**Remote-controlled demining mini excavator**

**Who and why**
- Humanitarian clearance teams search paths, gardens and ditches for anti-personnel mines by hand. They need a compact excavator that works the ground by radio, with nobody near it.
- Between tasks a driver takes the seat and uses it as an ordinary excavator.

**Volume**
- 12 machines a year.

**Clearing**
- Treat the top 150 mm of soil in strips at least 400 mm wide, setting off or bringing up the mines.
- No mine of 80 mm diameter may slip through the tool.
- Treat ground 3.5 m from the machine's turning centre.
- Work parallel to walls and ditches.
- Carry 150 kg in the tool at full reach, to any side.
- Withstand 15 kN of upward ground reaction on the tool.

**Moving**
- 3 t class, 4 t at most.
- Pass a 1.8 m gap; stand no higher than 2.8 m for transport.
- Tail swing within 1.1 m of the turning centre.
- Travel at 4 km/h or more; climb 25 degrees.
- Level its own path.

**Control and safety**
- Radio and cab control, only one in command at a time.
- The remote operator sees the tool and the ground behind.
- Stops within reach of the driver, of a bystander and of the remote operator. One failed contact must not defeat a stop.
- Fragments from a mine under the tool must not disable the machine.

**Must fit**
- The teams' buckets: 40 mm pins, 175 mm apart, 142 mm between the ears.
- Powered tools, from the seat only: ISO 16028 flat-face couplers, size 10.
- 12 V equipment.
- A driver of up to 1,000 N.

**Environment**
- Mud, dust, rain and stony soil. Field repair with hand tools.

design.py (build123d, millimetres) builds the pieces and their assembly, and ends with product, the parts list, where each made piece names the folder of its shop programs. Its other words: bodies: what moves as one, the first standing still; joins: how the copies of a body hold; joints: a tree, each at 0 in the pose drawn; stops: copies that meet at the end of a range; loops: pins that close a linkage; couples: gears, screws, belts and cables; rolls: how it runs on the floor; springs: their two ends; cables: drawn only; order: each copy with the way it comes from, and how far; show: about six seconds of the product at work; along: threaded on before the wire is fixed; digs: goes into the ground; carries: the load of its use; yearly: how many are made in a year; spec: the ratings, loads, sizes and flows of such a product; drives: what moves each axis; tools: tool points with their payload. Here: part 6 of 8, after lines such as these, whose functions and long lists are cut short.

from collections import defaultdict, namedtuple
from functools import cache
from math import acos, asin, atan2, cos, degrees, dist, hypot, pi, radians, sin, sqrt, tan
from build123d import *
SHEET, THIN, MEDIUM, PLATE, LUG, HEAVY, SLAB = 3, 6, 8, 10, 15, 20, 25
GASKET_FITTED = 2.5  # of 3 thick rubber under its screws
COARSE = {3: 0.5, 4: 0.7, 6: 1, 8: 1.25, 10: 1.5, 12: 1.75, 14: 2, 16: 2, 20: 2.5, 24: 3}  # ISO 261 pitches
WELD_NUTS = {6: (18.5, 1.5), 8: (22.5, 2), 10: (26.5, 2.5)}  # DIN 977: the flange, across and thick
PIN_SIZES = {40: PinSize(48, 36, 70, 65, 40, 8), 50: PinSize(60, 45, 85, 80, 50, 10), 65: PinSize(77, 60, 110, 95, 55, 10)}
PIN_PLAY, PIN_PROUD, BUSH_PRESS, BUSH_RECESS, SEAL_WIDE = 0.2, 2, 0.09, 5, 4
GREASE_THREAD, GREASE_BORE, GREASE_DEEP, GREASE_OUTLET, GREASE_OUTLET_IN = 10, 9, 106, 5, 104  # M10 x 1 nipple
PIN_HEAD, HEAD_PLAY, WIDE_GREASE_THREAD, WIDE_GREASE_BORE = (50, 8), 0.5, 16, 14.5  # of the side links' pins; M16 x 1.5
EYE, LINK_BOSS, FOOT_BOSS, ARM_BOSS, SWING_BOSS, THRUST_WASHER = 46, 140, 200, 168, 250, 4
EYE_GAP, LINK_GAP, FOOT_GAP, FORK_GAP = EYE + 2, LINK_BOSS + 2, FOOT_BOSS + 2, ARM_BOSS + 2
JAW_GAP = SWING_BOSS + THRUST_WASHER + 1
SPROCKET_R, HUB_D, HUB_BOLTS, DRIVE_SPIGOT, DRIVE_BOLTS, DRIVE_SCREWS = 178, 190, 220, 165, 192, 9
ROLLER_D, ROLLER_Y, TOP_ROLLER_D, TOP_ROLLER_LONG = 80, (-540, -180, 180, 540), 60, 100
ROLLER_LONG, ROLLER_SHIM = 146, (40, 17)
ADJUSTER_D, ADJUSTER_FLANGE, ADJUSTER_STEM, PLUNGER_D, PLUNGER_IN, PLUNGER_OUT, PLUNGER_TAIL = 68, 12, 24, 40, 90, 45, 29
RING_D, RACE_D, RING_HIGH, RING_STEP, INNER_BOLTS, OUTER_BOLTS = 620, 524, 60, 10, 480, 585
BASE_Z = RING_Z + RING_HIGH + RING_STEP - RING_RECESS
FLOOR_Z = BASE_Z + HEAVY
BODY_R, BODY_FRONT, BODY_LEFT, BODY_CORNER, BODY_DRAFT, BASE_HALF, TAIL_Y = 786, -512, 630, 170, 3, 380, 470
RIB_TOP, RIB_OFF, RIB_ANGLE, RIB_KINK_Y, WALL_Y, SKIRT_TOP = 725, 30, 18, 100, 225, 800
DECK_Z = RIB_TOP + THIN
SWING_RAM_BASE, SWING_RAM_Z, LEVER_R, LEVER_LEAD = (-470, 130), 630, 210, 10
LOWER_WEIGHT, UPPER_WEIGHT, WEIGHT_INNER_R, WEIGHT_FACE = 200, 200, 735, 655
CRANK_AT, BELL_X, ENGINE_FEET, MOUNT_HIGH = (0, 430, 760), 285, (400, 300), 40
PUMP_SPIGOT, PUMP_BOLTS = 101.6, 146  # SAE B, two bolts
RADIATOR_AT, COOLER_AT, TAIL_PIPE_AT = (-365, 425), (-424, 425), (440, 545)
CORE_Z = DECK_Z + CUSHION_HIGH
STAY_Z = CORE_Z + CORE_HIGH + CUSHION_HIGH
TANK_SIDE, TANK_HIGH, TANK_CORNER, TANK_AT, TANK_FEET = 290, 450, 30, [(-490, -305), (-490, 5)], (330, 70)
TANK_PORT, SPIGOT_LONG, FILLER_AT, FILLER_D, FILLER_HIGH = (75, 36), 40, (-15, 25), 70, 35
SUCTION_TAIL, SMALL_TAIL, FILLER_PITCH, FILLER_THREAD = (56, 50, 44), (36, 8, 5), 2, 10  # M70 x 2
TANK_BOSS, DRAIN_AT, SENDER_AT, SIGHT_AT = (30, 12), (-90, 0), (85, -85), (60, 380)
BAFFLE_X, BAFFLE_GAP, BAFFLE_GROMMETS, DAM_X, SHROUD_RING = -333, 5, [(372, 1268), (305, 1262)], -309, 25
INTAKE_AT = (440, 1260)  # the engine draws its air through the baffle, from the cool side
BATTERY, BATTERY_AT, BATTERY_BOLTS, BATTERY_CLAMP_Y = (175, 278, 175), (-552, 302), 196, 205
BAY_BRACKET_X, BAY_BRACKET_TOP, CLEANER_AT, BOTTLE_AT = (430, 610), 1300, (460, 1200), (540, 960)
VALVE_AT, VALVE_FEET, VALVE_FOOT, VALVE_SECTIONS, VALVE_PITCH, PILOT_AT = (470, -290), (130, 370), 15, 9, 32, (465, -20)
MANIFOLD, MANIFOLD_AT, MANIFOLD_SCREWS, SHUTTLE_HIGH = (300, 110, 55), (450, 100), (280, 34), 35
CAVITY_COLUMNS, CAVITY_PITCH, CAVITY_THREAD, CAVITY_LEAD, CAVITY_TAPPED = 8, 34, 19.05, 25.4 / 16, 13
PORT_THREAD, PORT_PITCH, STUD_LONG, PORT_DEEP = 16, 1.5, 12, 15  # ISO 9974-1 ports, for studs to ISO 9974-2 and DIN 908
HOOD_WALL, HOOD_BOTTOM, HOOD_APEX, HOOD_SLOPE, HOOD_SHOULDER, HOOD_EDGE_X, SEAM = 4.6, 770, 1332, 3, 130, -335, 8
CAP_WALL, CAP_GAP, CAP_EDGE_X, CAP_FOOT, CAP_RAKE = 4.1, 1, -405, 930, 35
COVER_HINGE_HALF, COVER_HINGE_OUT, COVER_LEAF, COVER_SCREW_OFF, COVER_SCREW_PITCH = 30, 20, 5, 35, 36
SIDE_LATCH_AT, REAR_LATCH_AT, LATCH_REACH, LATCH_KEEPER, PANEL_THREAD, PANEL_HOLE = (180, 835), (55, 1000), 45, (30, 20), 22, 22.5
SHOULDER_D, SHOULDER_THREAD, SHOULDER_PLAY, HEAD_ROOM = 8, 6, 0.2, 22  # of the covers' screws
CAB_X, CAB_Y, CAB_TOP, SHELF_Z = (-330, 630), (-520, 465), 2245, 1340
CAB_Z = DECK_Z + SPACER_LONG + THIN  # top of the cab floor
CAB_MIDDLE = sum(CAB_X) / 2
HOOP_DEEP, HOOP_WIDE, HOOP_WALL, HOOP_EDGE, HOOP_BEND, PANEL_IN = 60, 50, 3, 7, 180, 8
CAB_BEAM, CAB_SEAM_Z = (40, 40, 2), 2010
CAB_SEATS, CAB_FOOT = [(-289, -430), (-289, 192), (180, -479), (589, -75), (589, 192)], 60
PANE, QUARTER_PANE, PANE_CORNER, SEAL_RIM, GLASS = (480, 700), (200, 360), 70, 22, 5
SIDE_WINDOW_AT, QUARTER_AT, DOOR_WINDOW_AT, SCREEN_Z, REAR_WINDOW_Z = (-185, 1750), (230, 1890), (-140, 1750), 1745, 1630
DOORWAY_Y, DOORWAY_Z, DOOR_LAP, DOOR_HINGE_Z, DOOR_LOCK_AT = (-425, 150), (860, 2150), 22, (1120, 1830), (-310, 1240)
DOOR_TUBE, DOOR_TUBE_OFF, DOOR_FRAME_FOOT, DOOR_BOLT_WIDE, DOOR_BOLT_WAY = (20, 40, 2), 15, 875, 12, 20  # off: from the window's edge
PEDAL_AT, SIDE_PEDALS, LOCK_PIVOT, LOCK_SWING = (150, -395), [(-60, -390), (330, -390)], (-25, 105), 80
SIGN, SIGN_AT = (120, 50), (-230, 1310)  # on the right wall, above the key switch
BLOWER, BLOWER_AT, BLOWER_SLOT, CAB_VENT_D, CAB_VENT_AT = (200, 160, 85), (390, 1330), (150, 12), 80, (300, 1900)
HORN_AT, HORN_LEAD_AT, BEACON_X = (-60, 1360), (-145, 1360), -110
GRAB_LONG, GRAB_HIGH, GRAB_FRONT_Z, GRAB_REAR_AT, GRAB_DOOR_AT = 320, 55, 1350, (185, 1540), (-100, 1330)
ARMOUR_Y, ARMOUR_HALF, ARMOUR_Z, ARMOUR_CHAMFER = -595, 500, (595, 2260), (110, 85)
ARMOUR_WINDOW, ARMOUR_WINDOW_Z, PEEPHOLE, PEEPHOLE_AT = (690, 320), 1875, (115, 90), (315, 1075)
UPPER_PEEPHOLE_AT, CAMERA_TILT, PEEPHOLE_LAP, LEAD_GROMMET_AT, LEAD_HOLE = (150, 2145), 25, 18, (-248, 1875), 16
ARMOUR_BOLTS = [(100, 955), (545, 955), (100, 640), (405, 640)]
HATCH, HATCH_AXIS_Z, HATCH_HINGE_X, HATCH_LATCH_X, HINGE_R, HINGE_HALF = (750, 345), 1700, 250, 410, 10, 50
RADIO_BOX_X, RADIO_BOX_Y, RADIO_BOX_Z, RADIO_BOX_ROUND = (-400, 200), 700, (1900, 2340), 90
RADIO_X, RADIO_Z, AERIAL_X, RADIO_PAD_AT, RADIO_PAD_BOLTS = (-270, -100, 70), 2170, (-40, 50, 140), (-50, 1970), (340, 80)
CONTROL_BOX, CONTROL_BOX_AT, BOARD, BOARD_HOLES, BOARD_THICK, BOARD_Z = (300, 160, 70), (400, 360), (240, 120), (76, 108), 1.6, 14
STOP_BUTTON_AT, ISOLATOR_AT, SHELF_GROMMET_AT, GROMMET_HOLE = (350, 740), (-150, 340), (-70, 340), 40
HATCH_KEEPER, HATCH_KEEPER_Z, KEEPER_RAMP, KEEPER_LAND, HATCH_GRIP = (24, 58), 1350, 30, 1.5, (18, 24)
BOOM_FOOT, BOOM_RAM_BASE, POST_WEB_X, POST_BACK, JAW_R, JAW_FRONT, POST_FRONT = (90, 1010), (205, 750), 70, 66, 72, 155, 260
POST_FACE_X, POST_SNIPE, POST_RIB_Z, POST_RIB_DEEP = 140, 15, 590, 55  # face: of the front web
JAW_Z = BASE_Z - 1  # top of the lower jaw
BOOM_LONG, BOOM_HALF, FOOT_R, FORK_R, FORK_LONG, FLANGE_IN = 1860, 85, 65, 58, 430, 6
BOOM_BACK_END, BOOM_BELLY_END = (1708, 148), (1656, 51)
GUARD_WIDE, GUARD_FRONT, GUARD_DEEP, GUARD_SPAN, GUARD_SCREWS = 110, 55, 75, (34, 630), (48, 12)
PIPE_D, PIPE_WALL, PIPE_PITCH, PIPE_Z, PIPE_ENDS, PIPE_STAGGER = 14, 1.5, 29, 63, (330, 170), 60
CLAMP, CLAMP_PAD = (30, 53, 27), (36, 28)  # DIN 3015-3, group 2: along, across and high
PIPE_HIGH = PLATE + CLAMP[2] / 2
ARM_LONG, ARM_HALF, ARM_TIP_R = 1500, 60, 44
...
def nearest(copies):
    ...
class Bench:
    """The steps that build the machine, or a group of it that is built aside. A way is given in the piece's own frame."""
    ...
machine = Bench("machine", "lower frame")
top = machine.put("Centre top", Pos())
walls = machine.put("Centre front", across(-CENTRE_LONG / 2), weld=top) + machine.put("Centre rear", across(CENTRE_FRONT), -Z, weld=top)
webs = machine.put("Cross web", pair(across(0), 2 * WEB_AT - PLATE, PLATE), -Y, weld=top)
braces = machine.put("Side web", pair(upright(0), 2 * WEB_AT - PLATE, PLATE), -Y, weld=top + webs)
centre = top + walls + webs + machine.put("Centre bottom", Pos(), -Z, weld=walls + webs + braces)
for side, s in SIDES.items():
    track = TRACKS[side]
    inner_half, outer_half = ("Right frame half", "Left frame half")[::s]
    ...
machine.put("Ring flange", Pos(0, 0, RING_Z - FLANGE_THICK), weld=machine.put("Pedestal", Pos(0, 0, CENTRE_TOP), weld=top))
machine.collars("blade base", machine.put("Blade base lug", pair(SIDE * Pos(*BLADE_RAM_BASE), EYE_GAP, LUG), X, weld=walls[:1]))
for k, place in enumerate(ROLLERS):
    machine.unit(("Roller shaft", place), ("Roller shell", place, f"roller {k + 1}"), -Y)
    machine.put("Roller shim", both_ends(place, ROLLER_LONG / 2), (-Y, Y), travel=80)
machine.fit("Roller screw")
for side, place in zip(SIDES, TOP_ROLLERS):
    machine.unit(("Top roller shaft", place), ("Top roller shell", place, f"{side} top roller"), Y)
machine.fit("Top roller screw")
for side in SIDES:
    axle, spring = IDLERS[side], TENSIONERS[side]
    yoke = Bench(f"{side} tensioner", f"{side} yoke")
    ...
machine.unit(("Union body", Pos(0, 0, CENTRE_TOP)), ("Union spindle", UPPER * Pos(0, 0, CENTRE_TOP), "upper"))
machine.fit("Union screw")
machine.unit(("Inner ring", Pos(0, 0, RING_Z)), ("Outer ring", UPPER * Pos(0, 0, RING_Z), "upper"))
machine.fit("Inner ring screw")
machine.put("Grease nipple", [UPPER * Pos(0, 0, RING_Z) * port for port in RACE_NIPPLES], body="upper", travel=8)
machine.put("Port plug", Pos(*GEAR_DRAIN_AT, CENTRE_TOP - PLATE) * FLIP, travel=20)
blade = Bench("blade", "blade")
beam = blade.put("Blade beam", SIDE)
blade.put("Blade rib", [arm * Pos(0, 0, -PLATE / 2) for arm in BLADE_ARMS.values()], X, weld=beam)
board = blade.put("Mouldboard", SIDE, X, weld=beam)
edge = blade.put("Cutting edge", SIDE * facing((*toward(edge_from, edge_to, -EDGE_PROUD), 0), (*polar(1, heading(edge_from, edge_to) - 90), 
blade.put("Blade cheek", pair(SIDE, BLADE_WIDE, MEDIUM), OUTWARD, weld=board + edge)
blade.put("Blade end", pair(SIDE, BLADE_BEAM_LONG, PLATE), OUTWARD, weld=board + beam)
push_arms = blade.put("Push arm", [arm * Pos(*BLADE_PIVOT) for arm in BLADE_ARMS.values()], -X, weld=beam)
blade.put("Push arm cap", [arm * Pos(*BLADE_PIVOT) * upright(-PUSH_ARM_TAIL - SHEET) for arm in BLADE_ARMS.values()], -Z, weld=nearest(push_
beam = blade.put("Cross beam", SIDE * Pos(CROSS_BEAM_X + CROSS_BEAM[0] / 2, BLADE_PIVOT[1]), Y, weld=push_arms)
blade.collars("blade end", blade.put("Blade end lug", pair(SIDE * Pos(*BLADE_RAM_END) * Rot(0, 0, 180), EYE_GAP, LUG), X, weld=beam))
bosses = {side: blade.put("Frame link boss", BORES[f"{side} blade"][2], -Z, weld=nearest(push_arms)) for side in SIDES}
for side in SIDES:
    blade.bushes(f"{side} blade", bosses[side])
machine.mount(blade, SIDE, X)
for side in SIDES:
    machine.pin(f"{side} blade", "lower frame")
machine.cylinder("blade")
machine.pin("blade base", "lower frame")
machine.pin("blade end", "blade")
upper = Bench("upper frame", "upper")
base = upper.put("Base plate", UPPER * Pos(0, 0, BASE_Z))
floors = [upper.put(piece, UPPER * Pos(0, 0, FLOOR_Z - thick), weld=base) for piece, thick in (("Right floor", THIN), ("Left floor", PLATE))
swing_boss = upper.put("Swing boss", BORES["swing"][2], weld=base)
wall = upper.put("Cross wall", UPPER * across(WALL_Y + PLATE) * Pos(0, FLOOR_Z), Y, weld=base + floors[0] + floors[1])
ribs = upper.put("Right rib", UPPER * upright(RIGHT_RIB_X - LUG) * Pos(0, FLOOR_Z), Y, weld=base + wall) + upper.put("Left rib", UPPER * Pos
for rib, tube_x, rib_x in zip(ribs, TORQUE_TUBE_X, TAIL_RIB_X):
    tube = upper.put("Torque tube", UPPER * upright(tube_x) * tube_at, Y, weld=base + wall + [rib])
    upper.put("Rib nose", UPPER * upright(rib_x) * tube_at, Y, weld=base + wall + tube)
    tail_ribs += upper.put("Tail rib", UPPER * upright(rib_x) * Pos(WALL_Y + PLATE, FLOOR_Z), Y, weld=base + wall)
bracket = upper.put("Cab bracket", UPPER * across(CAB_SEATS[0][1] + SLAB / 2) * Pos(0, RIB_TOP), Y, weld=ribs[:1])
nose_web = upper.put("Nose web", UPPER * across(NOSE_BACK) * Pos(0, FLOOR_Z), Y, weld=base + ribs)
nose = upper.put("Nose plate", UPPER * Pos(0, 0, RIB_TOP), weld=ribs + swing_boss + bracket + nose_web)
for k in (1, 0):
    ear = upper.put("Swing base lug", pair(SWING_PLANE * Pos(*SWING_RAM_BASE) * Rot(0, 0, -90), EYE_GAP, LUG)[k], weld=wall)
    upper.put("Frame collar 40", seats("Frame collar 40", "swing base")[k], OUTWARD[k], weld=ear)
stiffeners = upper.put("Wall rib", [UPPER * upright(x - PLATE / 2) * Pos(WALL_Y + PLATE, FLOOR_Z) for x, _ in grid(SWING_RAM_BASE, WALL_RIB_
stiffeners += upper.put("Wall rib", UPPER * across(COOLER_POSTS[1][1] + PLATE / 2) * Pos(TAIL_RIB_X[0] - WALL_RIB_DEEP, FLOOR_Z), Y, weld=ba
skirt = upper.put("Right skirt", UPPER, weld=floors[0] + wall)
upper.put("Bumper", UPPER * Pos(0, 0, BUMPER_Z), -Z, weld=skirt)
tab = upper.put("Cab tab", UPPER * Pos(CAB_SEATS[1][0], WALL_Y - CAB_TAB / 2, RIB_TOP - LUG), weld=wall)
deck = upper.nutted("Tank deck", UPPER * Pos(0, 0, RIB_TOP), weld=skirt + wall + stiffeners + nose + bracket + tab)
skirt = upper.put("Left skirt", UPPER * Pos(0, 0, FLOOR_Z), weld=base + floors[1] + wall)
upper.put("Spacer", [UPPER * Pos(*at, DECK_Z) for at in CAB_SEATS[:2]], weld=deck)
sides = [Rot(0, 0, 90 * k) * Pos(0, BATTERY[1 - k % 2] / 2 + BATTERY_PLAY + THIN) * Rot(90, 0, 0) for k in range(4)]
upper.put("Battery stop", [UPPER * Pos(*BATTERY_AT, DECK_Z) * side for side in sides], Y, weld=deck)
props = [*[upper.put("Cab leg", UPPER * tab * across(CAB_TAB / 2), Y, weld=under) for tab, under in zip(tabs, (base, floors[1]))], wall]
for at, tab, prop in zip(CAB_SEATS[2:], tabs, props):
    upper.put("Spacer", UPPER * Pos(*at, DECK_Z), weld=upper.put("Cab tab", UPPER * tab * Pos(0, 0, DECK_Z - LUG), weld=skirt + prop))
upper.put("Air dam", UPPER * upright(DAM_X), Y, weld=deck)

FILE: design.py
posts = upper.put("Cooler post", [UPPER * across(y + HEAVY / 2) * Pos(x, DECK_Z) for x, y in COOLER_POSTS], Y, weld=deck)
baffle = upper.put("Baffle", UPPER * upright(BAFFLE_X), Y, weld=deck + posts)
upper.put("Suction spigot", UPPER * upright(BAFFLE_X - SHEET) * Pos(*INTAKE_AT), weld=baffle, travel=60)
hinge_post = upper.put("Hinge post", UPPER * Pos(*HINGE_POST_AT, DECK_Z), weld=deck)
for body, hinges in (("side cover", SIDE_HINGES), ("rear hood", REAR_HINGES)):
    for place in hinges:
        upper.unit(("Cover hinge base", UPPER * place), ("Cover hinge leaf", UPPER * place, body), X, weld=hinge_post)
upper.put("Spacer", [FRONT_FACE * Pos(*at) for at in ARMOUR_BOLTS[2:]], weld=skirt)
upper.put("Bay bracket", UPPER * across(WALL_Y + PLATE), Y, weld=wall)
upper.bushes("swing", swing_boss)
upper.put("Grommet", [UPPER * upright(BAFFLE_X + SHEET) * Pos(*at) for at in BAFFLE_GROMMETS], travel=30)
upper.fit("Grease nipple", "swing boss", travel=8)
upper.put("Grease elbow", UPPER * Pos(*GEAR_PORT_AT, FLOOR_Z))
upper.put("Gear nipple", UPPER * GEAR_NIPPLE)
upper.put("Blanking plug", UPPER * Pos(*RING_ACCESS_AT, FLOOR_Z), press=base)
machine.mount(upper, UPPER)
machine.body = "upper"
machine.fit("Outer ring screw")
machine.put("Union gasket", UPPER * Pos(0, 0, FLOOR_Z))
machine.put("Union stop", UPPER * Pos(0, 0, FLOOR_Z + GASKET_FITTED))
machine.fit("Union stop screw")

# Slew drive
drive = Bench("slew drive", "pinion")
drive.unit(("Slew motor", SLEW_DRIVE, "upper"), ("Slew shaft", PINION))
drive.put("Pinion", PINION, -Z)
drive.put("Pinion washer", PINION * Pos(0, 0, -THIN), -Z)
drive.fit("Pinion screw")
machine.mount(drive, UPPER)
machine.fit("Slew drive screw")

# Swing post and its cylinder
post = Bench("swing post", "post")
web = post.put("Post web", POST * across(-POST_WEB_X) * Pos(0, JAW_Z))
jaws = post.put("Post jaw", pair(POST * Pos(0, 0, JAW_Z + JAW_GAP / 2), JAW_GAP, SLAB), OUTWARD, weld=web)
post.collars("swing", jaws)
post.fit("Short collar", "swing", weld=jaws[1:])
cheeks = post.put("Post cheek", pair(POST_SIDE, FOOT_GAP, HEAVY), OUTWARD, weld=web + jaws)
web = post.put("Post front web", POST * across(LUG - POST_FACE_X) * Pos(0, JAW_Z), weld=jaws + cheeks)
rib = post.put("Post rib", POST * Pos(0, -POST_FACE_X, POST_RIB_Z), -Y, weld=web + cheeks)
for k, (place, way) in enumerate(zip(pair(POST_SIDE * Pos(*BOOM_RAM_BASE), EYE_GAP, LUG), OUTWARD)):
    ear = Bench(f"boom base lug {k + 1}", "post")
    ear.put("Frame collar 40", seats("Frame collar 40", "boom base")[1 - k], weld=ear.put("Boom base lug", place, weld=web + rib))
    post.mount(ear, place, X)
post.collars("boom", cheeks)
post.collars("swing end", post.put("Swing lever", pair(POST * Pos(0, 0, SWING_RAM_Z), EYE_GAP, LUG), -X, weld=cheeks[:1]))
machine.cylinder("swing", X)
machine.pin("swing base", "upper", {"by": [30 * Z], "way": -X, "travel": 500}, {"by": [230 * Z], "way": -X, "travel": 900}, {"by": [25 * Z, 60 * Y], "way": -Z, "travel": 300})
machine.put("Thrust washer", POST * Pos(0, 0, BASE_Z + SWING_BOSS))
machine.mount(post, POST, -Y)
machine.pin("swing", "post")
machine.pin("swing end", "post")

# Stop button, valves, power pack, tanks and counterweight
button = UPPER * facing((BODY_LEFT, *STOP_BUTTON_AT), X)
machine.put("Stop button", button)
machine.put("Stop button nut", button * Pos(0, 0, -THIN) * FLIP, travel=45)
machine.put("Main valve", UPPER * Pos(*VALVE_AT, FLOOR_Z), by=[-20 * X])
machine.put("Pilot unit", UPPER * Pos(*PILOT_AT, FLOOR_Z))
machine.fit("Valve screw")
machine.put("Shuttle block", UPPER * Pos(*MANIFOLD_AT, FLOOR_Z))
manifold = Bench("manifold", "upper")
manifold.put("Manifold", MANIFOLD_PLACE)
manifold.fit("Expander plug", press=["Manifold-1"])
for piece in ("Port plug", "Port adaptor", "Proportional valve"):
    manifold.fit(piece)
machine.mount(manifold, UPPER, by=[-60 * X])
machine.fit("Manifold screw")
machine.fit("Engine mount")
pack = Bench("power pack", "upper")
pack.put("Engine", ENGINE)
for piece, place in (("Pump", PUMP), ("Muffler", ENGINE), ("Fuel filter", ENGINE * facing((95, 115, 205), Y, -X))):
    pack.put(piece, place)
    pack.fit(f"{piece} screw")
machine.mount(pack, UPPER, by=[100 * Z, 15 * X])
for place, (x, y) in zip(seats("Engine screw", None), grid((0, 0), 2, 2)):
    machine.put("Engine screw", place, by=[27 * Z, 32 * y * Y, 50 * Z, (85 if x < 0 else 105) * x * X] if y < 0 else [27 * Z, 100 * Y])
machine.put("Cooler cushion", [UPPER * Pos(*p, DECK_Z) for p in CORE_PINS], press=deck)
machine.put("Radiator", UPPER * Pos(*RADIATOR_AT, CORE_Z), by=[12 * Z, -40 * X, 12 * Z, -30 * X])
machine.put("Oil cooler", UPPER * Pos(*COOLER_AT, CORE_Z))

for k, place in enumerate((Pos(0, 0, STAY_Z), Pos(0, 2 * RADIATOR_AT[1], STAY_Z + THIN) * FLIP)):
    stay = Bench(f"cooler stay {k + 1}", "upper")
    stay.put("Cooler cushion", [UPPER * Pos(*p, STAY_Z) * FLIP for p in CORE_PINS[k::2]], press=stay.put("Cooler stay", UPPER * place))
    machine.mount(stay, UPPER)
machine.fit("Radiator screw")
machine.put("Coolant bottle", BAY_FACE * Pos(-BOTTLE_AT[0], BOTTLE_AT[1]), -X)
machine.put("Air cleaner", BAY_FACE * Pos(-CLEANER_AT[0], CLEANER_AT[1]), Y)
machine.fit("Bay screw")
TANK_PIECES = {"fuel tank": ("Tank wall", "Small spigot", "Filler cap", "Level sender"), "oil tank": ("Suction wall", "Suction spigot", "Return filter", "Port plug")}
for (name, (inner_wall, outlet, closure, gauge)), place in zip(TANK_PIECES.items(), TANKS):
    tank = Bench(name, "upper")
    floor, foot = tank.put("Tank floor", place), place * Pos(0, 0, THIN)
    halves = []
    for half, piece, port in ((foot, inner_wall, outlet), (foot * Rot(0, 0, 180), "Tank wall", "Small spigot")):
        halves += tank.put(piece, half, weld=floor + halves)
        tank.put(port, half * facing((TANK_SIDE / 2 - 2 * SHEET, -TANK_PORT[0], TANK_PORT[1]), X), weld=halves[-1:])
    lid = foot * Pos(0, 0, TANK_HIGH)
    mouth, top = lid * Pos(*FILLER_AT, FILLER_HIGH), tank.put("Tank top", lid, weld=halves)
    tank.put("Filler neck", mouth * FLIP, -Z, weld=top)
    bosses = [(lid * Pos(*SENDER_AT), top, gauge), (foot * SIGHT_SEAT * Pos(0, 0, -SHEET), halves[:1], "Sight glass")][: 1 + (name == "oil tank")]
    for seat, sheet, _ in bosses:
        tank.put("Tank boss", seat, weld=sheet)
    for seat, _, piece in bosses:
        tank.put(piece, seat * Pos(0, 0, TANK_BOSS[1]))
    tank.put("Port plug", place * Pos(*DRAIN_AT) * FLIP)
    tank.put(closure, mouth)
    machine.mount(tank, UPPER)
machine.fit("Tank screw")
machine.put("Battery", UPPER * Pos(*BATTERY_AT, DECK_Z))
machine.put("Battery clamp", UPPER * Pos(BATTERY_AT[0], BATTERY_CLAMP_Y, DECK_Z + BATTERY[2]))
machine.fit("Battery screw")
weight = Bench("counterweight", "upper")
slab = weight.put("Upper weight", UPPER * Pos(0, 0, FLOOR_Z + LOWER_WEIGHT), weld=weight.put("Lower weight", UPPER * Pos(0, 0, FLOOR_Z)))
weight.put("Latch keeper", UPPER * on_flank(REAR_LATCH_AT[0], FLOOR_Z + LOWER_WEIGHT + UPPER_WEIGHT, -THIN - 0.3), Y, weld=slab)
machine.mount(weight, UPPER, Y)
machine.fit("Counterweight screw")

# Cab
cab = Bench("cab", "upper")
floor = cab.nutted("Cab floor", UPPER * Pos(0, 0, CAB_Z - THIN))
feet = cab.put("Cab foot", [UPPER * Pos(*at, CAB_Z) for at in CAB_SEATS], weld=floor)
wall = cab.nutted("Fire wall", UPPER, weld=floor + feet[1::3])
cover_frame = cab.put("Cover frame", FIRE_FACE, weld=wall)
cab.nutted("Seat box", SEAT, weld=floor)
HOOP_X = (CAB_X[0] + HOOP_WIDE / 2, CAB_X[1] - HOOP_WIDE / 2)
hoops = cab.put("Cab hoop", [UPPER * upright(x) for x in HOOP_X], Y, weld=floor + wall)
inset = PANEL_IN + SHEET + CAB_BEAM[0] / 2
beams = [(CAB_Y[0] + inset, CAB_SEAM_Z), (0, CAB_TOP - inset), (CAB_Y[1] - inset, RADIO_BOX_Z[0] + 12)]
beams = cab.put("Cab beam", [UPPER * upright(CAB_X[0] + HOOP_WIDE) * Pos(*at) for at in beams], Y, weld=hoops)
front = cab.nutted("Cab front", FRONT_FACE * Pos(0, 0, -SHEET), weld=hoops + floor + beams[:1] + feet[2:3])
roof = cab.put("Cab roof", UPPER, weld=hoops + wall + front + beams[1:])
left = cab.nutted("Left wall", LEFT_FACE * Pos(0, 0, -SHEET), weld=hoops[1:] + floor + wall + feet[3:])
cab.put("Grab rail", UPPER * facing((CAB_X[1] - PANEL_IN - SHEET, *GRAB_REAR_AT), -Y, Z), Y, weld=left)
right = cab.put("Right wall", UPPER * upright(CAB_X[0] + PANEL_IN), -Z, weld=hoops[:1] + floor + wall + feet[:2])
cab.nutted("Pump cover", UPPER * upright(CAB_X[1] - SHEET), weld=wall)
cab.put("Switch panel", SWITCH_FACE, X, weld=right)
cab.put("Nose panel", UPPER, -X, weld=hoops[:1])
cab.put("Belt rail", UPPER * upright(CAB_X[0] + PANEL_IN - THIN), -Z, weld=right)
cab.put("Grab rail", UPPER * facing((CAB_X[1], CAB_Y[0] + HOOP_DEEP / 2, GRAB_FRONT_Z), Y, Z), Y, weld=hoops[1:])
cab.put("Camera plate", HIGH_CAMERA * Pos(0, 0, -THIN), Y, weld=roof)
cab.put("Roof rail", [UPPER * upright(x) * Pos(0, CAB_TOP) for x in HOOP_X], Y, weld=nearest(hoops))
cab.put("Radio pad", REAR_FACE * Pos(-RADIO_PAD_AT[0], RADIO_PAD_AT[1]), weld=roof)
cab.put("Spacer", [FRONT_FACE * Pos(*at) for at in ARMOUR_BOLTS[:2]], weld=front)
for (x, z), stay, carrier in zip(PAD_CENTRES, ("Roof stay", "Roof stay", "Pillar stay", "Pillar stay"), (roof, roof, hoops[:1], hoops[1:])):
    stay = cab.put(stay, UPPER * upright(x - PLATE / 2) * Pos(ARMOUR_BACK_Y + LUG, z), -X, weld=carrier)
    cab.put("Armour pad", ARMOUR_FACE * Pos(x, z, -MEDIUM - LUG), weld=stay)
cab.put("Blanking plug", UPPER * Pos(*RING_ACCESS_AT, CAB_Z), X, by=[100 * Z], press=floor)
cab.put("Loom seal", UPPER * Pos(*LOOM_WAY_AT, CAB_Z), -Z, press=floor)
cab.put("Shelf seal", UPPER * Pos(*SHELF_GROMMET_AT, SHELF_Z), -Z, press=wall)
cab.put("Lead grommet", [FRONT_FACE * Pos(*at) for at in (LEAD_GROMMET_AT, HORN_LEAD_AT)])
machine.mount(cab, UPPER)
machine.reach_in("Cab screw", None, 350, (CAB_MIDDLE, -150), X)

# What the cab holds, its glass and its door
machine.put("Cover gasket", FIRE_FACE * Pos(0, 0, LUG), X, by=[5 * Z, 250 * Y, 250 * Z], glue=cover_frame)
machine.put("Engine cover", FIRE_FACE * Pos(0, 0, LUG + GASKET_FITTED), X, by=[5 * Z, 250 * Y, 250 * Z])
machine.put("Engine cover screw", seats("Engine cover screw", None), X, by=[20 * Z, 250 * Y, 250 * Z])
machine.unit(("Wiper motor", WIPER), ("Wiper spindle", WIPER_PARKED, "wiper"), X, by=[-200 * Z])
machine.put("Panel nut", WIPER)
machine.put("Blower", BLOWER_PLACE, -X, by=[150 * Z])
machine.put("Blower screw", seats("Blower screw", None), -X, by=[200 * Z])
machine.put("Cab vent", LEFT_FACE * Pos(*CAB_VENT_AT), glue=left)
machine.put("Horn", FRONT_FACE * Pos(*HORN_AT))
machine.put("Sign", UPPER * upright(CAB_X[0] + PANEL_IN + SHEET) * Pos(*SIGN_AT), glue=right)
for piece, nut, at in zip(("Horn button", "Throttle dial", "Key switch", "Stop button"), (*["Panel nut"] * 3, "Stop button nut"), SWITCH_AT):
    machine.put(piece, SWITCH_FACE * Pos(*at), X, by=[60 * Z])
    machine.put(nut, SWITCH_FACE * Pos(*at, -SHEET) * FLIP, travel=50)
machine.put("Travel levers", UPPER * Pos(*PEDAL_AT, CAB_Z), X, by=[80 * Z, 60 * Y])
machine.put("Pedal", [UPPER * Pos(*at, CAB_Z) for at in SIDE_PEDALS], X, by=[150 * Z, 130 * Y])
machine.reach_in("Pedal screw", None, 300, (CAB_MIDDLE, -200), X)
machine.put("Floor cover", UPPER * Pos(0, 0, CAB_Z), X, by=[280 * Z, 120 * Y])
machine.reach_in("Service screw", "floor", 300, (CAB_MIDDLE, -200), X)
machine.put("Blade lever", BLADE_LEVER, X)
for piece, at in (("Console", CONSOLES[0]), ("Seat", (0, 0)), ("Console", CONSOLES[1])):
    machine.put(piece, SEAT * Pos(*at), X, by=[-80 * Y])
machine.unit(("Lock case", LOCK_LEVER), ("Lock lever", LOCK_LEVER, "lock lever"), X)
for place, (_, y) in zip(seats("Seat screw", None), SEAT_SCREWS + CONSOLE_SCREWS):
    machine.put("Seat screw", place, **({"travel": 700} if y > 0 else {"way": X, "by": [25 * Z, (-310 - y) * Y]}))
box = Bench("control box", "upper")
box.put("Control box", CONTROL)
box.fit("Cable gland")
box.put("Controller board", CONTROL * Pos(0, 0, BOARD_Z))
box.fit("Board screw")
box.put("Control lid", CONTROL * Pos(0, 0, CONTROL_BOX[2]))
box.fit("Lid screw")
machine.mount(box, UPPER, Y, by=[120 * Z, -250 * X])
machine.put("Isolator", UPPER * Pos(*ISOLATOR_AT, SHELF_Z), Y, by=[120 * Z])
for piece in ("Control box screw", "Isolator screw"):
    machine.reach_in(piece, None, 200, (CAB_MIDDLE, CONTROL_BOX_AT[1]), Y)
for place, frame in zip(WINDOWS, (right, front, roof)):
    machine.put("Glass", place * Pos(0, 0, SHEET), glue=machine.put("Window seal", place, glue=frame))
machine.put("Quarter glass", QUARTER_WINDOW * Pos(0, 0, SHEET), glue=machine.put("Quarter seal", QUARTER_WINDOW, glue=right))
machine.put("Wiper arm", WIPER_PARKED, body="wiper")
machine.fit("Wiper nut", body="wiper")
machine.put("Door seal", LEFT_FACE, glue=left)
door = Bench("door", "door")
leaf = door.nutted("Door", DOOR)
stiles = door.put("Door frame", DOOR * Pos(0, 0, -DOOR_TUBE[1] / 2), -Z, weld=leaf)
door.put("Door rail", [DOOR * Pos(DOOR_WINDOW_AT[0], z, -DOOR_TUBE[1] / 2) for z in (DOOR_WAIST, DOOR_FRAME_FOOT + DOOR_TUBE_OFF)], -Z, weld=leaf + stiles)
door.put("Grab rail", DOOR * Pos(*GRAB_DOOR_AT) * Rot(-90, 0, 0), Y, weld=leaf)
for place in DOOR_HINGES:
    door.unit(("Door hinge base", place, "upper"), ("Door hinge leaf", place), Y)
door.fit("Hinge screw", "Door")
machine.mount(door, DOOR)
machine.fit("Hinge screw", "Left wall")
machine.unit(("Door lock", DOOR_LOCK, "door"), ("Door bolt", DOOR_LOCK, "door bolt"), by=[-3.2 * Z, 60 * X, -90 * Z, Vector(DOOR_WINDOW_AT) - Vector(DOOR_LOCK_AT)])
machine.fit("Door lock screw", body="door")
machine.unit(("Door holder", DOOR_HOLDER_PLACE), ("Holder bolt", DOOR_HOLDER_PLACE, "holder bolt"))
machine.fit("Door holder screw")
machine.put("Service cover", LEFT_SIDE)
machine.put("Cleaner lid", LEFT_SIDE)
machine.fit("Service screw", "side")
machine.put("Glass", WINDOWS[3] * Pos(0, 0, SHEET), body="door", glue=machine.put("Window seal", WINDOWS[3], body="door", glue=leaf))

# Radio box and covers
tray = Bench("radio tray", "upper")
tray.nutted("Radio tray", UPPER)
tray.put("Grommet", RADIO_FACE * Pos(-RADIO_PAD_AT[0], RADIO_PAD_AT[1]))
tray.put("Radio", [RADIO_FACE * Pos(-x, RADIO_Z) for x in RADIO_X])
tray.fit("Radio screw", travel=300)
tray.fit("Radio nut")
machine.mount(tray, UPPER, Y)
machine.fit("Radio box screw")
shell = Bench("radio shell", "upper")
shell.put("Radio end", [UPPER * upright(x) for x in (RADIO_BOX_X[1] - SHEET, RADIO_BOX_X[0])], OUTWARD, weld=shell.nutted("Radio shell", UPPER))
shell.fit("Aerial")
shell.fit("Aerial nut")
shell.put("Beacon", UPPER * Pos(*BEACON_AT))
shell.put("Panel nut", UPPER * Pos(*BEACON_AT) * FLIP * Pos(0, 0, SHEET), travel=20)
shell.put("Camera", CAMERAS[2])
shell.fit("Camera screw", "Radio shell")
machine.mount(shell, UPPER, Y)
machine.fit("Shell screw")
flap = Bench("filler flap", "filler cover")
flap.put("Filler cover", UPPER * CAP_FRAME)
flap.unit(("Flap hinge base", UPPER * FLAP_HINGE, "side cover"), ("Flap hinge leaf", UPPER * FLAP_HINGE), X)
flap.fit("Filler screw", travel=15)
for piece, side, latch, way in (("Rear hood", "rear", REAR_LATCH, Y), ("Side cover", "side", SIDE_LATCH, -X)):
    cover = Bench(piece.lower(), piece.lower())
    cover.put(piece, UPPER)
    cover.unit(("Latch body", UPPER * latch), ("Latch cam", UPPER * latch, f"{side} latch"), -Z, by=[-60 * Z])
    cover.put("Panel nut", UPPER * latch)
    if side == "side":
        cover.mount(flap, UPPER)
        cover.fit("Cover screw", "flap", travel=15)
    machine.mount(cover, UPPER, way, by=[30 * Z])
    machine.fit("Cover screw", side, body=piece.lower(), travel=15)

# Armour
machine.put("Camera", CAMERAS[:2])
for sheet in ("Cab front", "Camera plate"):
    machine.fit("Camera screw", sheet)
armour = Bench("armour", "upper")
plate = armour.put("Armour plate", ARMOUR_FACE * Pos(0, 0, -MEDIUM))
armour.put("Hatch keeper", UPPER * Pos(HATCH_LATCH_X, ARMOUR_Y - HATCH_KEEPER[1], HATCH_KEEPER_Z), -Y, weld=plate)
hinges = [armour.unit(("Hatch hinge base", place), ("Hatch hinge leaf", place, "hatch"), Y, weld=plate) for place in HATCH_HINGES]
hatch = armour.put("Hatch", HATCH_PLACE, body="hatch", weld=[leaf for _, leaf in hinges])
armour.unit(("Hatch latch", HATCH_LATCH, "hatch"), ("Hatch bolt", HATCH_LATCH, "hatch bolt"), by=[-10 * Y], weld=hatch)
armour.put("Buffer", ARMOUR_FACE * Pos(CAB_MIDDLE, HATCH_AXIS_Z - HATCH[1] + 25), -Y, glue=plate)
armour.put("Peephole pane", [ARMOUR_FACE * Pos(*at) for at in (PEEPHOLE_AT, UPPER_PEEPHOLE_AT)], glue=plate)
machine.mount(armour, ARMOUR_FACE)
machine.fit("Armour screw")

# Boom
boom = Bench("boom", "boom")
near, far = pair(BOOM, BOOM_INSIDE, THIN)
sides = boom.put("Boom side", far)
flanges = boom.put("Boom back", BOOM, weld=sides) + boom.put("Boom belly", BOOM, weld=sides)
inner = flanges + boom.put("Boom baffle", BOOM * on_edge(*BOOM_CAPS[2], 0), -Y, weld=sides + flanges)
for piece, line in (("Boom foot cap", BOOM_CAPS[0]), ("Boom tip cap", BOOM_CAPS[1])):
    inner += boom.put(piece, BOOM * on_edge(*line, 0), -Y, weld=sides + flanges)
for piece, line in TOE_BAFFLES.items():
    inner += boom.put(piece, BOOM * on_edge(*line, 0), -Y, weld=sides + flanges)
sides = boom.put("Boom side", near, weld=flanges + inner[3:]) + sides
foot = boom.put("Foot boss", BORES["boom"][2], weld=sides)
fork = BOOM * Pos(BOOM_LONG, 0) * Rot(0, 0, heading(toward(BOOM_BACK_END, BOOM_BELLY_END, dist(BOOM_BACK_END, BOOM_BELLY_END) / 2), (BOOM_LONG, 0)))
boom.collars("arm", [boom.put("Boom fork", place, way, weld=[side])[0] for place, way, side in zip(pair(fork, FORK_GAP, SLAB), OUTWARD, sides)])
boom.collars("boom end", boom.put("Boom end lug", pair(BOOM, EYE_GAP, LUG), -Y, weld=flanges[1:]))
boom.collars("arm base", boom.put("Arm base lug", pair(BOOM, EYE_GAP, LUG), Y, weld=flanges[:1]))
boom.put("Clamp pad", [seat * Pos(0, 0, -PLATE) for seat in CLAMP_SEATS[:6]], weld=flanges[:1])
boom.bushes("boom", foot)
boom.put("Clamp half", CLAMP_SEATS[:6])
for piece, t in (("Long pipe", -1), ("Boom pipe", 1)):
    boom.put(piece, [BOOM * Pos(0, 0, s * (PIPE_Z + t * PIPE_PITCH / 2)) for s in (1, -1)], OUTWARD, by=[25 * Y])
boom.put("Clamp half", [seat * Pos(0, 0, CLAMP[2]) * FLIP for seat in CLAMP_SEATS[:6]], -Z)
boom.fit("Clamp screw", "boom")
machine.cylinder("boom", X)
machine.pin("boom base", "post")
machine.mount(boom, POST, Z)
machine.pin("boom", "post")
machine.pin("boom end", "boom")
machine.put("Rod guard", GUARD, -X, body="boom rod")
machine.fit("Guard screw", body="boom rod")

# Arm
arm = Bench("arm", "arm")
near, far = pair(ARM, ARM_INSIDE, THIN)
sides = arm.put("Arm side", far)
flanges = [arm.put(piece, ARM * on_edge(*line, start, left), -Y, weld=sides)[0] for piece, (line, start, _), left in zip(("Arm top", "Arm bottom"), ARM_FLANGES, (-ARM_SKIN, FLANGE_IN))]
caps = arm.put("Arm root cap", ARM * on_edge(*ARM_ROOT, ARM_ROOT_CAP[0], FLANGE_IN), -Y, weld=sides + flanges)
caps += arm.put("Arm tip cap", ARM * on_edge(*ARM_BOX_END, ARM_TIP_CAP[0]), -Y, weld=sides + flanges)
caps += arm.put("Arm baffle", ARM * on_edge(*ARM_BAFFLE_LINE, ARM_BAFFLE[0]), -Y, weld=sides + flanges)
sides += arm.put("Arm side", near, weld=flanges + caps)
bosses = {bore: arm.put(piece, BORES[bore][2], weld=sides) for bore, piece in (("arm", "Arm boss"), ("link", "Link boss"), ("head", "Link boss"))}
heels = arm.put("Arm heel", pair(ARM, EYE_GAP, LUG), (Y - X).normalized(), weld=flanges[:1] + caps[:1])
for pivot in ("arm end", "head base"):
    arm.collars(pivot, heels)
arm.put("Clamp pad", [seat * Pos(0, 0, -PLATE) for seat in CLAMP_SEATS[6:]], weld=nearest(sides))
for bore, housing in bosses.items():
    arm.bushes(bore, housing)
arm.put("Clamp half", CLAMP_SEATS[6:])
for s in (1, -1):
    pipe = ARM * Pos(0, 0, s * (ARM_HALF + PIPE_HIGH))
    arm.put("Coupler", pipe * facing((*ARM_PIPE[2], 0), (*polar(1, heading(*ARM_PIPE[1:])), 0)), crimp=arm.put("Arm pipe", pipe, s * Z))
arm.put("Clamp half", [seat * Pos(0, 0, CLAMP[2]) * FLIP for seat in CLAMP_SEATS[6:]], -Z)
arm.fit("Clamp screw", "arm")
machine.mount(arm, POST, -Y)
machine.pin("arm", "boom")
machine.cylinder("arm")
machine.pin("arm base", "boom")
machine.pin("arm end", "arm")

# Head
head = Bench("head", "head")
floor = head.put("Head floor", HEAD)
head.put("Head lip", HEAD * facing((*toward(*FACETS[0], -LIP_WIDE, FLOOR_UP), 0), (*polar(1, FACET_ANGLES[0] + 90), 0), Z), -Y, weld=floor)
head.put("Head post", [HEAD * seat * Pos(0, 0, FLOOR_UP) * FLIP for seat in HEAD_POST_SEATS], weld=floor)
back = head.put("Head back", HEAD, Y, weld=floor)
brace = head.put("Head brace", HEAD * on_edge(*HEAD_BRACE_LINE, 0, -HEAD_BRACE), Y, weld=back)
sides = head.put("Head side", pair(HEAD, 2 * (HEAD_HALF - MEDIUM), MEDIUM), OUTWARD, weld=floor + back + brace)
head.put("Wear plate", pair(HEAD, 2 * HEAD_HALF, THIN), OUTWARD, weld=nearest(sides))
ears = head.put("Head ear", pair(HEAD, LINK_GAP, LUG), Y, weld=back)
tube = head.put("Head tube", HEAD * Pos(*HEAD_TUBE_AT), weld=sides + back + brace + ears)
head.put("Head plug", pair(HEAD * Pos(*HEAD_TUBE_AT), 2 * (HEAD_TUBE_HALF - THIN), THIN), OUTWARD, weld=tube)
for pivot in ("head", "tipping"):
    head.collars(pivot, ears)
rake = Bench("tine plate", "head")
rake.put("Tine plate", HEAD)
rake.fit("Tine", way=-Z)
rake.fit("Tine nut")
head.mount(rake, HEAD, -Y)
head.fit("Tine plate screw")
machine.mount(head, HEAD, -Y)
machine.pin("head", "head")

# Head linkage
tipping = Bench("tipping link", "tipping link")
web = tipping.put("Tipping web", TIPPING * on_edge((0, 0), (1, 0), TIPPING_WEB[0], LINK_WAIST - THIN - 2))
plates = tipping.put("Tipping plate", pair(TIPPING, TIPPING_GAP, LUG), OUTWARD, weld=web)
bosses = {f"{side} apex": tipping.put("Short boss", BORES[f"{side} apex"][2], weld=[plate]) for side, plate in zip(SIDES, plates)}
bosses["tipping"] = tipping.put("Link boss", BORES["tipping"][2], weld=plates)
for bore, housing in bosses.items():
    tipping.bushes(bore, housing)
machine.mount(tipping, TIPPING, Y)
machine.pin("tipping", "head")
machine.cylinder("head")
machine.pin("head base", "arm")
for k, (place, way) in enumerate(zip(pair(SIDE_LINKS, LINK_GAP, LUG), OUTWARD)):
    link = Bench(f"side link {k + 1}", "side links")
    plate = link.put("Side link", place)
    link.put("Collar 40", [seats("Collar 40", pivot)[1 - k] for pivot in ("link", "apex")], weld=plate)
    machine.mount(link, place, way)
for pivot in ("link", "apex"):
    machine.pin(pivot, "side links")

def copies(name, piece):
    return [place * piece for place in PLACES[name]]


# ================================================================ Pieces
RED, GREY, OLIVE, HEAD_OLIVE, BLADE_BROWN = "#c8281e paint", "#33383b paint", "#6b6a3f paint", "#4c4b38 paint", "#7a5546 paint"
S235, S355, WEAR, ALLOY = "mild steel S235", "structural steel S355", "wear steel 450 HB", "alloy steel 42CrMo4"
MADE = [
    (S355, GREY, "Centre top, Centre front, Centre rear, Centre bottom, Left frame half, Right frame half, Bulkhead, Idler guide, Cheek rib, Cheek tie"),
    (S355, GREY, "Cross web, Side web, Motor plate, Motor housing, Roller bracket, Blade pivot lug, Blade base lug, Pedestal, Ring flange"),
    (S355, GREY, "Frame collar 40, Frame collar 50, Frame collar 65, Short collar, Frame link boss, Swing boss, Spacer, Yoke head, Yoke arm, Union stop"),
    (S355, GREY, "Base plate, Right floor, Left floor, Cross wall, Wall rib, Right rib, Left rib, Nose plate, Nose web, Swing base lug, Tank deck, Bay bracket"),
    (S355, GREY, "Tail rib, Torque tube, Rib nose, Cab tab, Cab leg, Cab bracket, Hinge post, Cooler post, Cooler stay"),
    (S355, GREY, "Post web, Post front web, Post rib, Boom base lug, Post jaw, Post cheek, Swing lever"),
    (S235, GREY, "Right skirt, Left skirt, Tank floor, Tank wall, Suction spigot, Small spigot, Tank top, Filler neck, Battery stop, Battery clamp, Lower weight, Upper weight"),
    (S235, GREY, "Bumper, Service cover, Baffle, Air dam, Suction wall, Tank boss, Latch keeper, Floor cover, Nose panel"),
    (S355, BLADE_BROWN, "Mouldboard, Blade beam, Blade rib, Blade end, Blade cheek, Push arm, Push arm cap, Cross beam, Blade end lug"),
    (WEAR, BLADE_BROWN, "Cutting edge"),
    (S355, RED, "Boom side, Boom back, Boom belly, Boom baffle, Knee baffle, Back toe baffle, Belly toe baffle, Boom foot cap, Boom tip cap"),
    (S355, RED, "Foot boss, Boom fork, Boom end lug, Arm base lug, Collar 40, Collar 50"),
    (S355, RED, "Arm side, Arm top, Arm bottom, Arm root cap, Arm tip cap, Arm baffle, Arm boss, Arm heel, Link boss, Short boss, Side link, Tipping plate, Tipping web, Rod guard, Clamp pad"),
    (S235, RED, "Boom pipe, Long pipe, Arm pipe, Radio tray, Radio shell, Radio end, Door, Door frame, Door rail"),
    (S235, RED, "Cab floor, Fire wall, Seat box, Cab hoop, Cab beam, Cab front, Cab roof, Right wall, Left wall, Pump cover, Roof rail, Radio pad, Roof stay, Pillar stay, Armour pad"),
    (S235, RED, "Cab foot, Switch panel, Grab rail, Belt rail, Cleaner lid, Camera plate, Cover frame, Engine cover"),
    (S355, OLIVE, "Hatch keeper"),
    (S355, HEAD_OLIVE, "Head floor, Head post, Head back, Head brace, Head side, Head tube, Head plug, Head ear, Head collar 40"),
    (WEAR, HEAD_OLIVE, "Head lip, Wear plate, Tine plate"),
    (WEAR, OLIVE, "Armour plate, Hatch"),
    (ALLOY, "blackened steel", "Tine"),
    (ALLOY, "steel", "Short pin, Link pin, Headed pin, Foot pin, Arm pin, Swing pin, Pinion"),
    ("steel C45", GREY, "Sprocket"),
    ("steel C45", "zinc steel", "Adjuster, Plunger, Pinion washer"),
    ("spring steel", GREY, "Recoil spring"),
    ("phosphor bronze", "bronze", "Bush 40, Bush 50, Bush 65, Thrust washer"),
    ("aluminium 6061-T6", "aluminium", "Manifold"),
    ("ASA", "#c8281e plastic", "Side cover, Rear hood"),
    ("ASA", "#33383b plastic", "Filler cover"),
    ("rubber EPDM", "black rubber", "Window seal, Quarter seal"),
    ("rubber NBR", "black rubber", "Union gasket, Cover gasket"),
    ("FR4", "green", "Controller board"),
]
pieces = {}
for material, finish, names in MADE:
    for name in names.split(", "):
        shape = name.replace("Frame ", "").replace("Head collar", "collar")
        pieces[name] = {"folder": shape.lower().replace(" ", "_"), "material": material, "finish": finish}
for name, standard in FASTENERS.items():
    pieces[name] = {"bought": standard}


def thread(d, place, deep, pitch=None, male=False):
    """A thread that runs from a place along its -z."""
    place = place if isinstance(place, Location) else Pos(*place)
    return {"male": male, "d": d, "pitch": pitch or COARSE[d], "from": point(place), "to": point(place * Pos(0, 0, -deep))}


def tapped(d, points, z, deep):
    return [thread(d, (*p, z), deep) for p in points]


def buy(name, what, material, finish, kg, threads=None):
    pieces[name] = {"bought": what, "material": material, "finish": finish, "grams": round(kg * 1000, 1), **({"threads": threads} if threads else {})}


pieces["Tine"]["threads"] = [thread(TINE_THREAD, (0, 0, TINE_THREAD_LONG), TINE_THREAD_LONG - TINE_PLAIN, male=True)]
pieces["Plunger"]["threads"] = [thread(PLUNGER_SPIGOT, (0, 0, PLUNGER_LONG + PLUNGER_TAIL), 18, 1.5, True)]
pieces["Filler neck"]["threads"] = [thread(FILLER_D, FLIP, FILLER_THREAD + 3, FILLER_PITCH, True)]
for d in WELD_NUTS:
    buy(f"Weld nut M{d}", f"flanged weld nut DIN 977 M{d}", "steel", "steel", d**3 / 5e4, [thread(d, (0, 0, d), d)])
TRAVEL_DRIVE = "self-shifting two-speed hydraulic travel motor with 45:1 planetary hub and spring brake, 2.5 kN m at 21 MPa, 2.9 at most"
SLEW_MOTOR = "hydraulic slew motor with 20:1 planetary reducer and spring brake, 1.2 kN m, splined 8 x 36 x 42"
SLEW_RING = "four-point ball slewing bearing 620, sealed, with 84 internal teeth of module 5"
ROTARY_UNION = "hydraulic rotary union, 8 ways, 21 MPa"
buy("Track", "steel track chain, 43 links of 101.6 pitch, with 300 triple-grouser shoes", "steel", "#4a3c32 paint", 155)
buy("Drive case", TRAVEL_DRIVE, "cast iron", GREY, 22, tapped(12, bolt_circle(DRIVE_BOLTS, DRIVE_SCREWS), DRIVE_SEAT + 22, 22))
buy("Drive hub", TRAVEL_DRIVE, "cast iron", GREY, 19, tapped(12, bolt_circle(HUB_BOLTS, DRIVE_SCREWS), -SLAB / 2, 17.5))
for name, what, long, d, kg in (("Roller", "sealed bottom track roller 80 with its bearings", ROLLER_LONG, 16, 4.6), ("Top roller", "sealed top track roller 60 with its bearings", TOP_ROLLER_LONG, 12, 1.4)):
    buy(f"{name} shaft", what, "steel", GREY, long / 200, [thread(d, end, 2 * d + 2) for end in both_ends(Pos(), long / 2)])
    buy(f"{name} shell", what, "steel", GREY, kg)
buy("Roller shim", "pack of shim washers 17 x 40 x 0.5, two to six as the gap needs", "steel", "zinc steel", 0.016)
buy("Inner ring", SLEW_RING, "steel", "blackened steel", 30)
buy("Outer ring", SLEW_RING, "steel", "blackened steel", 35, tapped(12, OUTER_SCREWS, RING_HIGH + RING_STEP, 32) + [thread(GREASE_THREAD, port, 10, 1) for port in RACE_NIPPLES])
buy("Slew motor", SLEW_MOTOR, "cast iron", GREY, 21)
buy("Slew shaft", SLEW_MOTOR, "steel", "steel", 1.5, [thread(12, Pos(0, 0, 0.5) * FLIP, 28)])
buy("Union body", ROTARY_UNION, "cast iron", GREY, 10)
buy("Union spindle", ROTARY_UNION, "steel", "steel", 9)
for name, ram in RAMS.items():
    what = f"double-acting hydraulic cylinder {ram.bore}/{ram.rod} x {ram_stroke(name):.0f}, {PRESSURE} MPa, with seals and bushed eyes"
    pad = [thread(8, facing((-GUARD_SCREWS[0], SHEET - GUARD_FRONT, s * GUARD_SCREWS[1]), -Y), 18) for s in (-1, 1)]
    buy(f"{name.capitalize()} barrel", what, "steel", GREY if name in ("blade", "swing") else RED, 0.6 * ram.kg)
    buy(f"{name.capitalize()} rod", what, "steel", "chrome", 0.4 * ram.kg, pad if name == "boom" else None)
for d, size in PIN_SIZES.items():
    buy(f"Dust seal {d}", f"pin dust seal {d} x {size.bush} x {SEAL_WIDE}", "rubber NBR", "black rubber", 0.008)
buy("Plunger seal", "polyurethane piston U-cup 40 x 32 x 8 with back-up ring, 50 MPa", "TPU", "blue rubber", 0.004)
buy("Grease", "lithium grease NLGI 2, 25 cm3, pumped in", "grease", "brown", 0.023)
IDLER_NAME = "sealed oil-filled track idler 285 for a chain of 101.6 pitch, with its shaft, bearings and metal face seals"
buy("Idler", IDLER_NAME, "cast iron", GREY, 21)
buy("Idler shaft", IDLER_NAME, "steel", "steel", 1.6)
buy("Grease nipple", "grease nipple DIN 71412 A M10 x 1", "steel", "zinc steel", 0.006, [thread(GREASE_THREAD, Pos(), 6, 1, True)])
buy("Pin nipple", "grease nipple DIN 71412 A on an adaptor M16 x 1.5", "steel", "zinc steel", 0.02, [thread(WIDE_GREASE_THREAD, Pos(), 6, 1.5, True)])
buy("Gear nipple", "bulkhead grease nipple DIN 71412 A M10 x 1 with hose tail", "steel", "zinc steel", 0.015, [thread(GREASE_THREAD, Pos(), 6, 1, True)])
buy("Grease elbow", "swivel elbow M10 x 1 for grease hose", "steel", "zinc steel", 0.035, [thread(GREASE_THREAD, Pos(), 8, 1, True)])
buy("Blanking plug", "rubber blanking plug for a 40 hole", "rubber NBR", "black rubber", 0.022)
buy("Tension valve", "track adjuster's fill and bleed valve M10 x 1, 70 MPa", "steel", "zinc steel", 0.03, [thread(GREASE_THREAD, Pos(), 6, 1, True)])
buy("Engine", "three-cylinder water-cooled diesel engine, 20 kW at 2200 rpm, with 12 V 1.4 kW starter, 40 A alternator, glow plugs, governor actuator and fan", "cast iron", "#55606a paint", 150,
    [*[thread(14, facing((BELL_X, y, 0), X), 28) for y in (-PUMP_BOLTS / 2, PUMP_BOLTS / 2)], *tapped(8, grid((245, 0), 0, 130), 175, 20), *[thread(8, facing((x, 115, 205), Y), 20) for x in (70, 120)]])
buy("Engine mount", "captive cup engine mount 68 x 40, M12, snubbed at 2 sideways and 2.5 up and down", "steel", "black rubber", 0.5, [thread(12, Pos(), 16, male=True), thread(12, (0, 0, MOUNT_HIGH), 18)])
buy("Pump", "twin piston pump 2 x 16 cm3, limited to the engine's power, with gear sections of 9 and 4.5 cm3, SAE B, with coupling", "cast iron", GREY, 25)
buy("Muffler", "lagged exhaust silencer with its pipes", "steel", "aluminium", 6)
buy("Fuel filter", "diesel filter with water trap", "aluminium", "white paint", 0.6)
buy("Air cleaner", "dry air cleaner, 5 inch, on its band", "PP", "black plastic", 1.5)
buy("Coolant bottle", "coolant bottle, 1.2 L, filled", "PP", "white plastic", 1.2)
buy("Radiator", "radiator 350 x 470 with fan shroud and four mounting pins, filled", "aluminium", "black paint", 10)
buy("Oil cooler", "oil cooler 270 x 470 with four mounting pins", "aluminium", "aluminium", 6.5)
buy("Cooler cushion", "radiator mounting bush 36 x 12.5 for a 12 pin and a 24 hole", "rubber NBR", "black rubber", 0.01)
buy("Filler cap", "vented screw cap M70 x 2 with NBR gasket", "PA6", "black plastic", 0.08, [thread(FILLER_D, Pos(), FILLER_THREAD, FILLER_PITCH)])
buy("Return filter", "tank-top return filter, 100 L/min, with bypass, filler, breather and NBR gasket, M70 x 2", "aluminium", "black paint", 1.4, [thread(FILLER_D, Pos(), FILLER_THREAD, FILLER_PITCH)])
buy("Battery", "lead-acid starter battery 12 V 70 Ah, 278 x 175 x 175", "PP", "black plastic", 16.5)
buy("Isolator", "battery isolator switch 12 V 250 A with fused taps of 30 A and 10 A", "PA6", "black plastic", 0.3)
buy("Main valve", "nine-section pilot-operated control valve, 21 MPa, with relief and boom holding valves", "cast iron", GREY, 34)
buy("Pilot unit", "pilot supply unit 3.5 MPa with filter, accumulator, and 12 V 1.5 A safety and selector solenoids", "steel", GREY, 6)
buy("Shuttle block", "sandwich block of 16 shuttle valves", "aluminium", "aluminium", 3)
buy("Proportional valve", "proportional pressure-reducing cartridge valve for cavity SAE 08-3, with its seals, 3.5 MPa, 12 V 1.2 A", "steel", "black plastic", 0.22, [thread(CAVITY_THREAD, Pos(), 10, CAVITY_LEAD, True)])
buy("Expander plug", "expansion sealing plug 6, 35 MPa", "steel", "zinc steel", 0.001)
PORT_STUD = [thread(PORT_THREAD, Pos(), STUD_LONG, PORT_PITCH, True)]
buy("Port adaptor", "straight port adaptor M16 x 1.5", "steel", "zinc steel", 0.04, PORT_STUD)
buy("Port plug", "port plug DIN 908 M16 x 1.5 with NBR seal", "steel", "zinc steel", 0.025, PORT_STUD)
buy("Sight glass", "oil sight glass M16 x 1.5 with NBR seal", "aluminium", "aluminium", 0.012, PORT_STUD)
buy("Level sender", "fuel level probe 435, M16 x 1.5 with NBR seal, 10 to 180 ohm", "stainless steel", "steel", 0.25, PORT_STUD)
buy("Clamp half", "half of a twin pipe clamp DIN 3015-3, group 2, for 14 tube", "PP", "black plastic", 0.015)
buy("Coupler", "flat-face quick coupler ISO 16028, 10, on a cutting ring", "steel", "zinc steel", 0.2)
for name, wall in (("Cover screw", HOOD_WALL), ("Filler screw", CAP_WALL)):
    buy(name, f"flanged shoulder screw M6, shoulder {SHOULDER_D} x {wall + SHOULDER_PLAY:.1f}, hexagon socket 4", "steel", "zinc steel", 0.007, [thread(6, Pos(), SHOULDER_THREAD, male=True)])
COVER_HINGE_NAME, FLAP_HINGE_NAME = "weld-on cranked hinge 60 with stop and tapped leaf", "torque hinge 100, 5 N m, with stop and tapped leaves"
buy("Cover hinge base", COVER_HINGE_NAME, "steel", GREY, 0.12)
buy("Cover hinge leaf", COVER_HINGE_NAME, "steel", GREY, 0.13, [thread(6, seat, COVER_LEAF) for seat in LEAF_SEATS])
buy("Flap hinge base", FLAP_HINGE_NAME, "aluminium", "black paint", 0.14, [thread(6, seat, COVER_LEAF) for seat in FOOT_SEATS])
buy("Flap hinge leaf", FLAP_HINGE_NAME, "aluminium", "black paint", 0.07, [thread(6, seat, COVER_LEAF) for seat in CAP_SEATS])
LATCH_NAME, LOCK_LEVER_NAME, HOLDER_NAME = "quarter-turn cam latch 22 with wing knob and detent", "control lock lever with detent and changeover switch, 12 V 6 A", "door holder with buffer post and sprung bolt"
buy("Latch body", LATCH_NAME, "zinc", "black paint", 0.05, [thread(PANEL_THREAD, (0, 0, 7), 11, 1, True)])
buy("Latch cam", LATCH_NAME, "steel", "black paint", 0.04)
buy("Lock case", LOCK_LEVER_NAME, "steel", "black paint", 0.9)
buy("Lock lever", LOCK_LEVER_NAME, "steel", "red plastic", 0.4)
buy("Blade lever", "single hydraulic pilot valve with lever", "steel", "black paint", 2)
buy("Pedal", "single hydraulic pilot valve with rocking pedal", "steel", "black paint", 2)
buy("Door seal", "self-adhesive hollow EPDM sponge seal 10 x 5, 25 N/m at 30%", "foam", "black rubber", 0.05)
buy("Peephole pane", f"hard-coated polycarbonate pane {PEEPHOLE[0] + 2 * PEEPHOLE_LAP} x {PEEPHOLE[1] + 2 * PEEPHOLE_LAP} x {PLATE}", "PC", "clear", 0.21)
buy("Glass", f"toughened glass {PANE[0] + SEAL_RIM} x {PANE[1] + SEAL_RIM} x {GLASS}", "glass", "clear", 4.5)
buy("Quarter glass", f"toughened glass {QUARTER_PANE[0] + SEAL_RIM} x {QUARTER_PANE[1] + SEAL_RIM} x {GLASS}", "glass", "clear", 1)
buy("Seat", "operator's seat with slide, belt and a switch that opens under a sitter, 12 V 6 A", "steel", "black plastic", 15)
buy("Console", "arm rest console with hydraulic pilot joystick", "ABS", "dark grey plastic", 5)
buy("Travel levers", "twin hydraulic pilot valve with pedals and levers", "steel", "black paint", 7)
DOOR_LOCK_NAME, HATCH_LATCH_NAME = "flush paddle slam lock with sprung bolt and inside release", "weld-on spring bolt 8 with a knob on each side"
buy("Door lock", DOOR_LOCK_NAME, "steel", "black paint", 0.5, tapped(6, LOCK_SCREWS, 0, 6))
buy("Door bolt", DOOR_LOCK_NAME, "steel", "zinc steel", 0.1)
buy("Door holder", HOLDER_NAME, "aluminium", "black paint", 0.3)
buy("Holder bolt", HOLDER_NAME, "steel", "zinc steel", 0.07)
buy("Loom seal", "split cable entry seal 120 x 40 for 6 mm plate, six ways, IP54", "rubber NBR", "black rubber", 0.06)
buy("Shelf seal", "split cable entry seal for a 40 hole in 3 mm sheet, four ways, IP54", "rubber NBR", "black rubber", 0.014)
buy("Grommet", "cable grommet for a 40 hole in 3 mm sheet", "rubber NBR", "black rubber", 0.008)
buy("Lead grommet", "cable grommet for a 16 hole in 3 mm sheet", "rubber NBR", "black rubber", 0.002)
for name, what, finish, kg in (("Door hinge", "screw-on hinge 100 with 10 pin", "black paint", 0.13), ("Hatch hinge", "weld-on torque hinge 100 with 10 pin, 15 N m", OLIVE, 0.09)):
    buy(f"{name} base", what, "steel", finish, 1.8 * kg)
    buy(f"{name} leaf", what, "steel", finish, kg)
buy("Hatch latch", HATCH_LATCH_NAME, "steel", OLIVE, 0.13)
buy("Hatch bolt", HATCH_LATCH_NAME, "steel", OLIVE, 0.08)
buy("Buffer", "self-adhesive rubber buffer 25 x 12", "rubber", "black rubber", 0.008)
buy("Control box", "die-cast enclosure 300 x 160 x 75, IP66, with lid and gasket", "aluminium", "grey paint", 1.5,
    [*tapped(4, LID_SCREWS, CONTROL_BOX[2], 15), *tapped(3, BOARD_SCREWS, BOARD_Z, 9), *[thread(20, place, 4, 1.5) for place in GLANDS]])
buy("Control lid", "lid of the die-cast enclosure 300 x 160, with gasket", "aluminium", "grey paint", 0.6)
buy("Cable gland", "split cable gland M20 x 1.5 for plugged cables of 6 to 12", "PA6", "black plastic", 0.011, [thread(20, Pos(), 9, 1.5, True)])
buy("Radio", "sealed radio module 12 V 6 W: 900 MHz commands, stop receiver or 2.4 GHz video", "aluminium", "black paint", 0.9)
buy("Aerial", "stub aerial 900 MHz and 2.4 GHz, M12 x 1 stud", "PA6", "black plastic", 0.08, [thread(12, Pos(), 12, 1, True)])
buy("Camera", "sealed video camera 12 V 3 W, IP68, on its foot", "aluminium", "black paint", 0.45)
PANEL_STUD = [thread(PANEL_THREAD, Pos(), 14, 1, True)]
buy("Stop button", "emergency stop button 22, 12 V 6 A, two normally closed contacts", "PA6", "red plastic", 0.06, PANEL_STUD)
buy("Key switch", "key switch 22, 12 V 6 A: remote, off, cab and start; the key comes out at off and at remote", "zinc", "black plastic", 0.08, PANEL_STUD)
buy("Horn button", "push button 22, 12 V 6 A", "PA6", "black plastic", 0.03, PANEL_STUD)
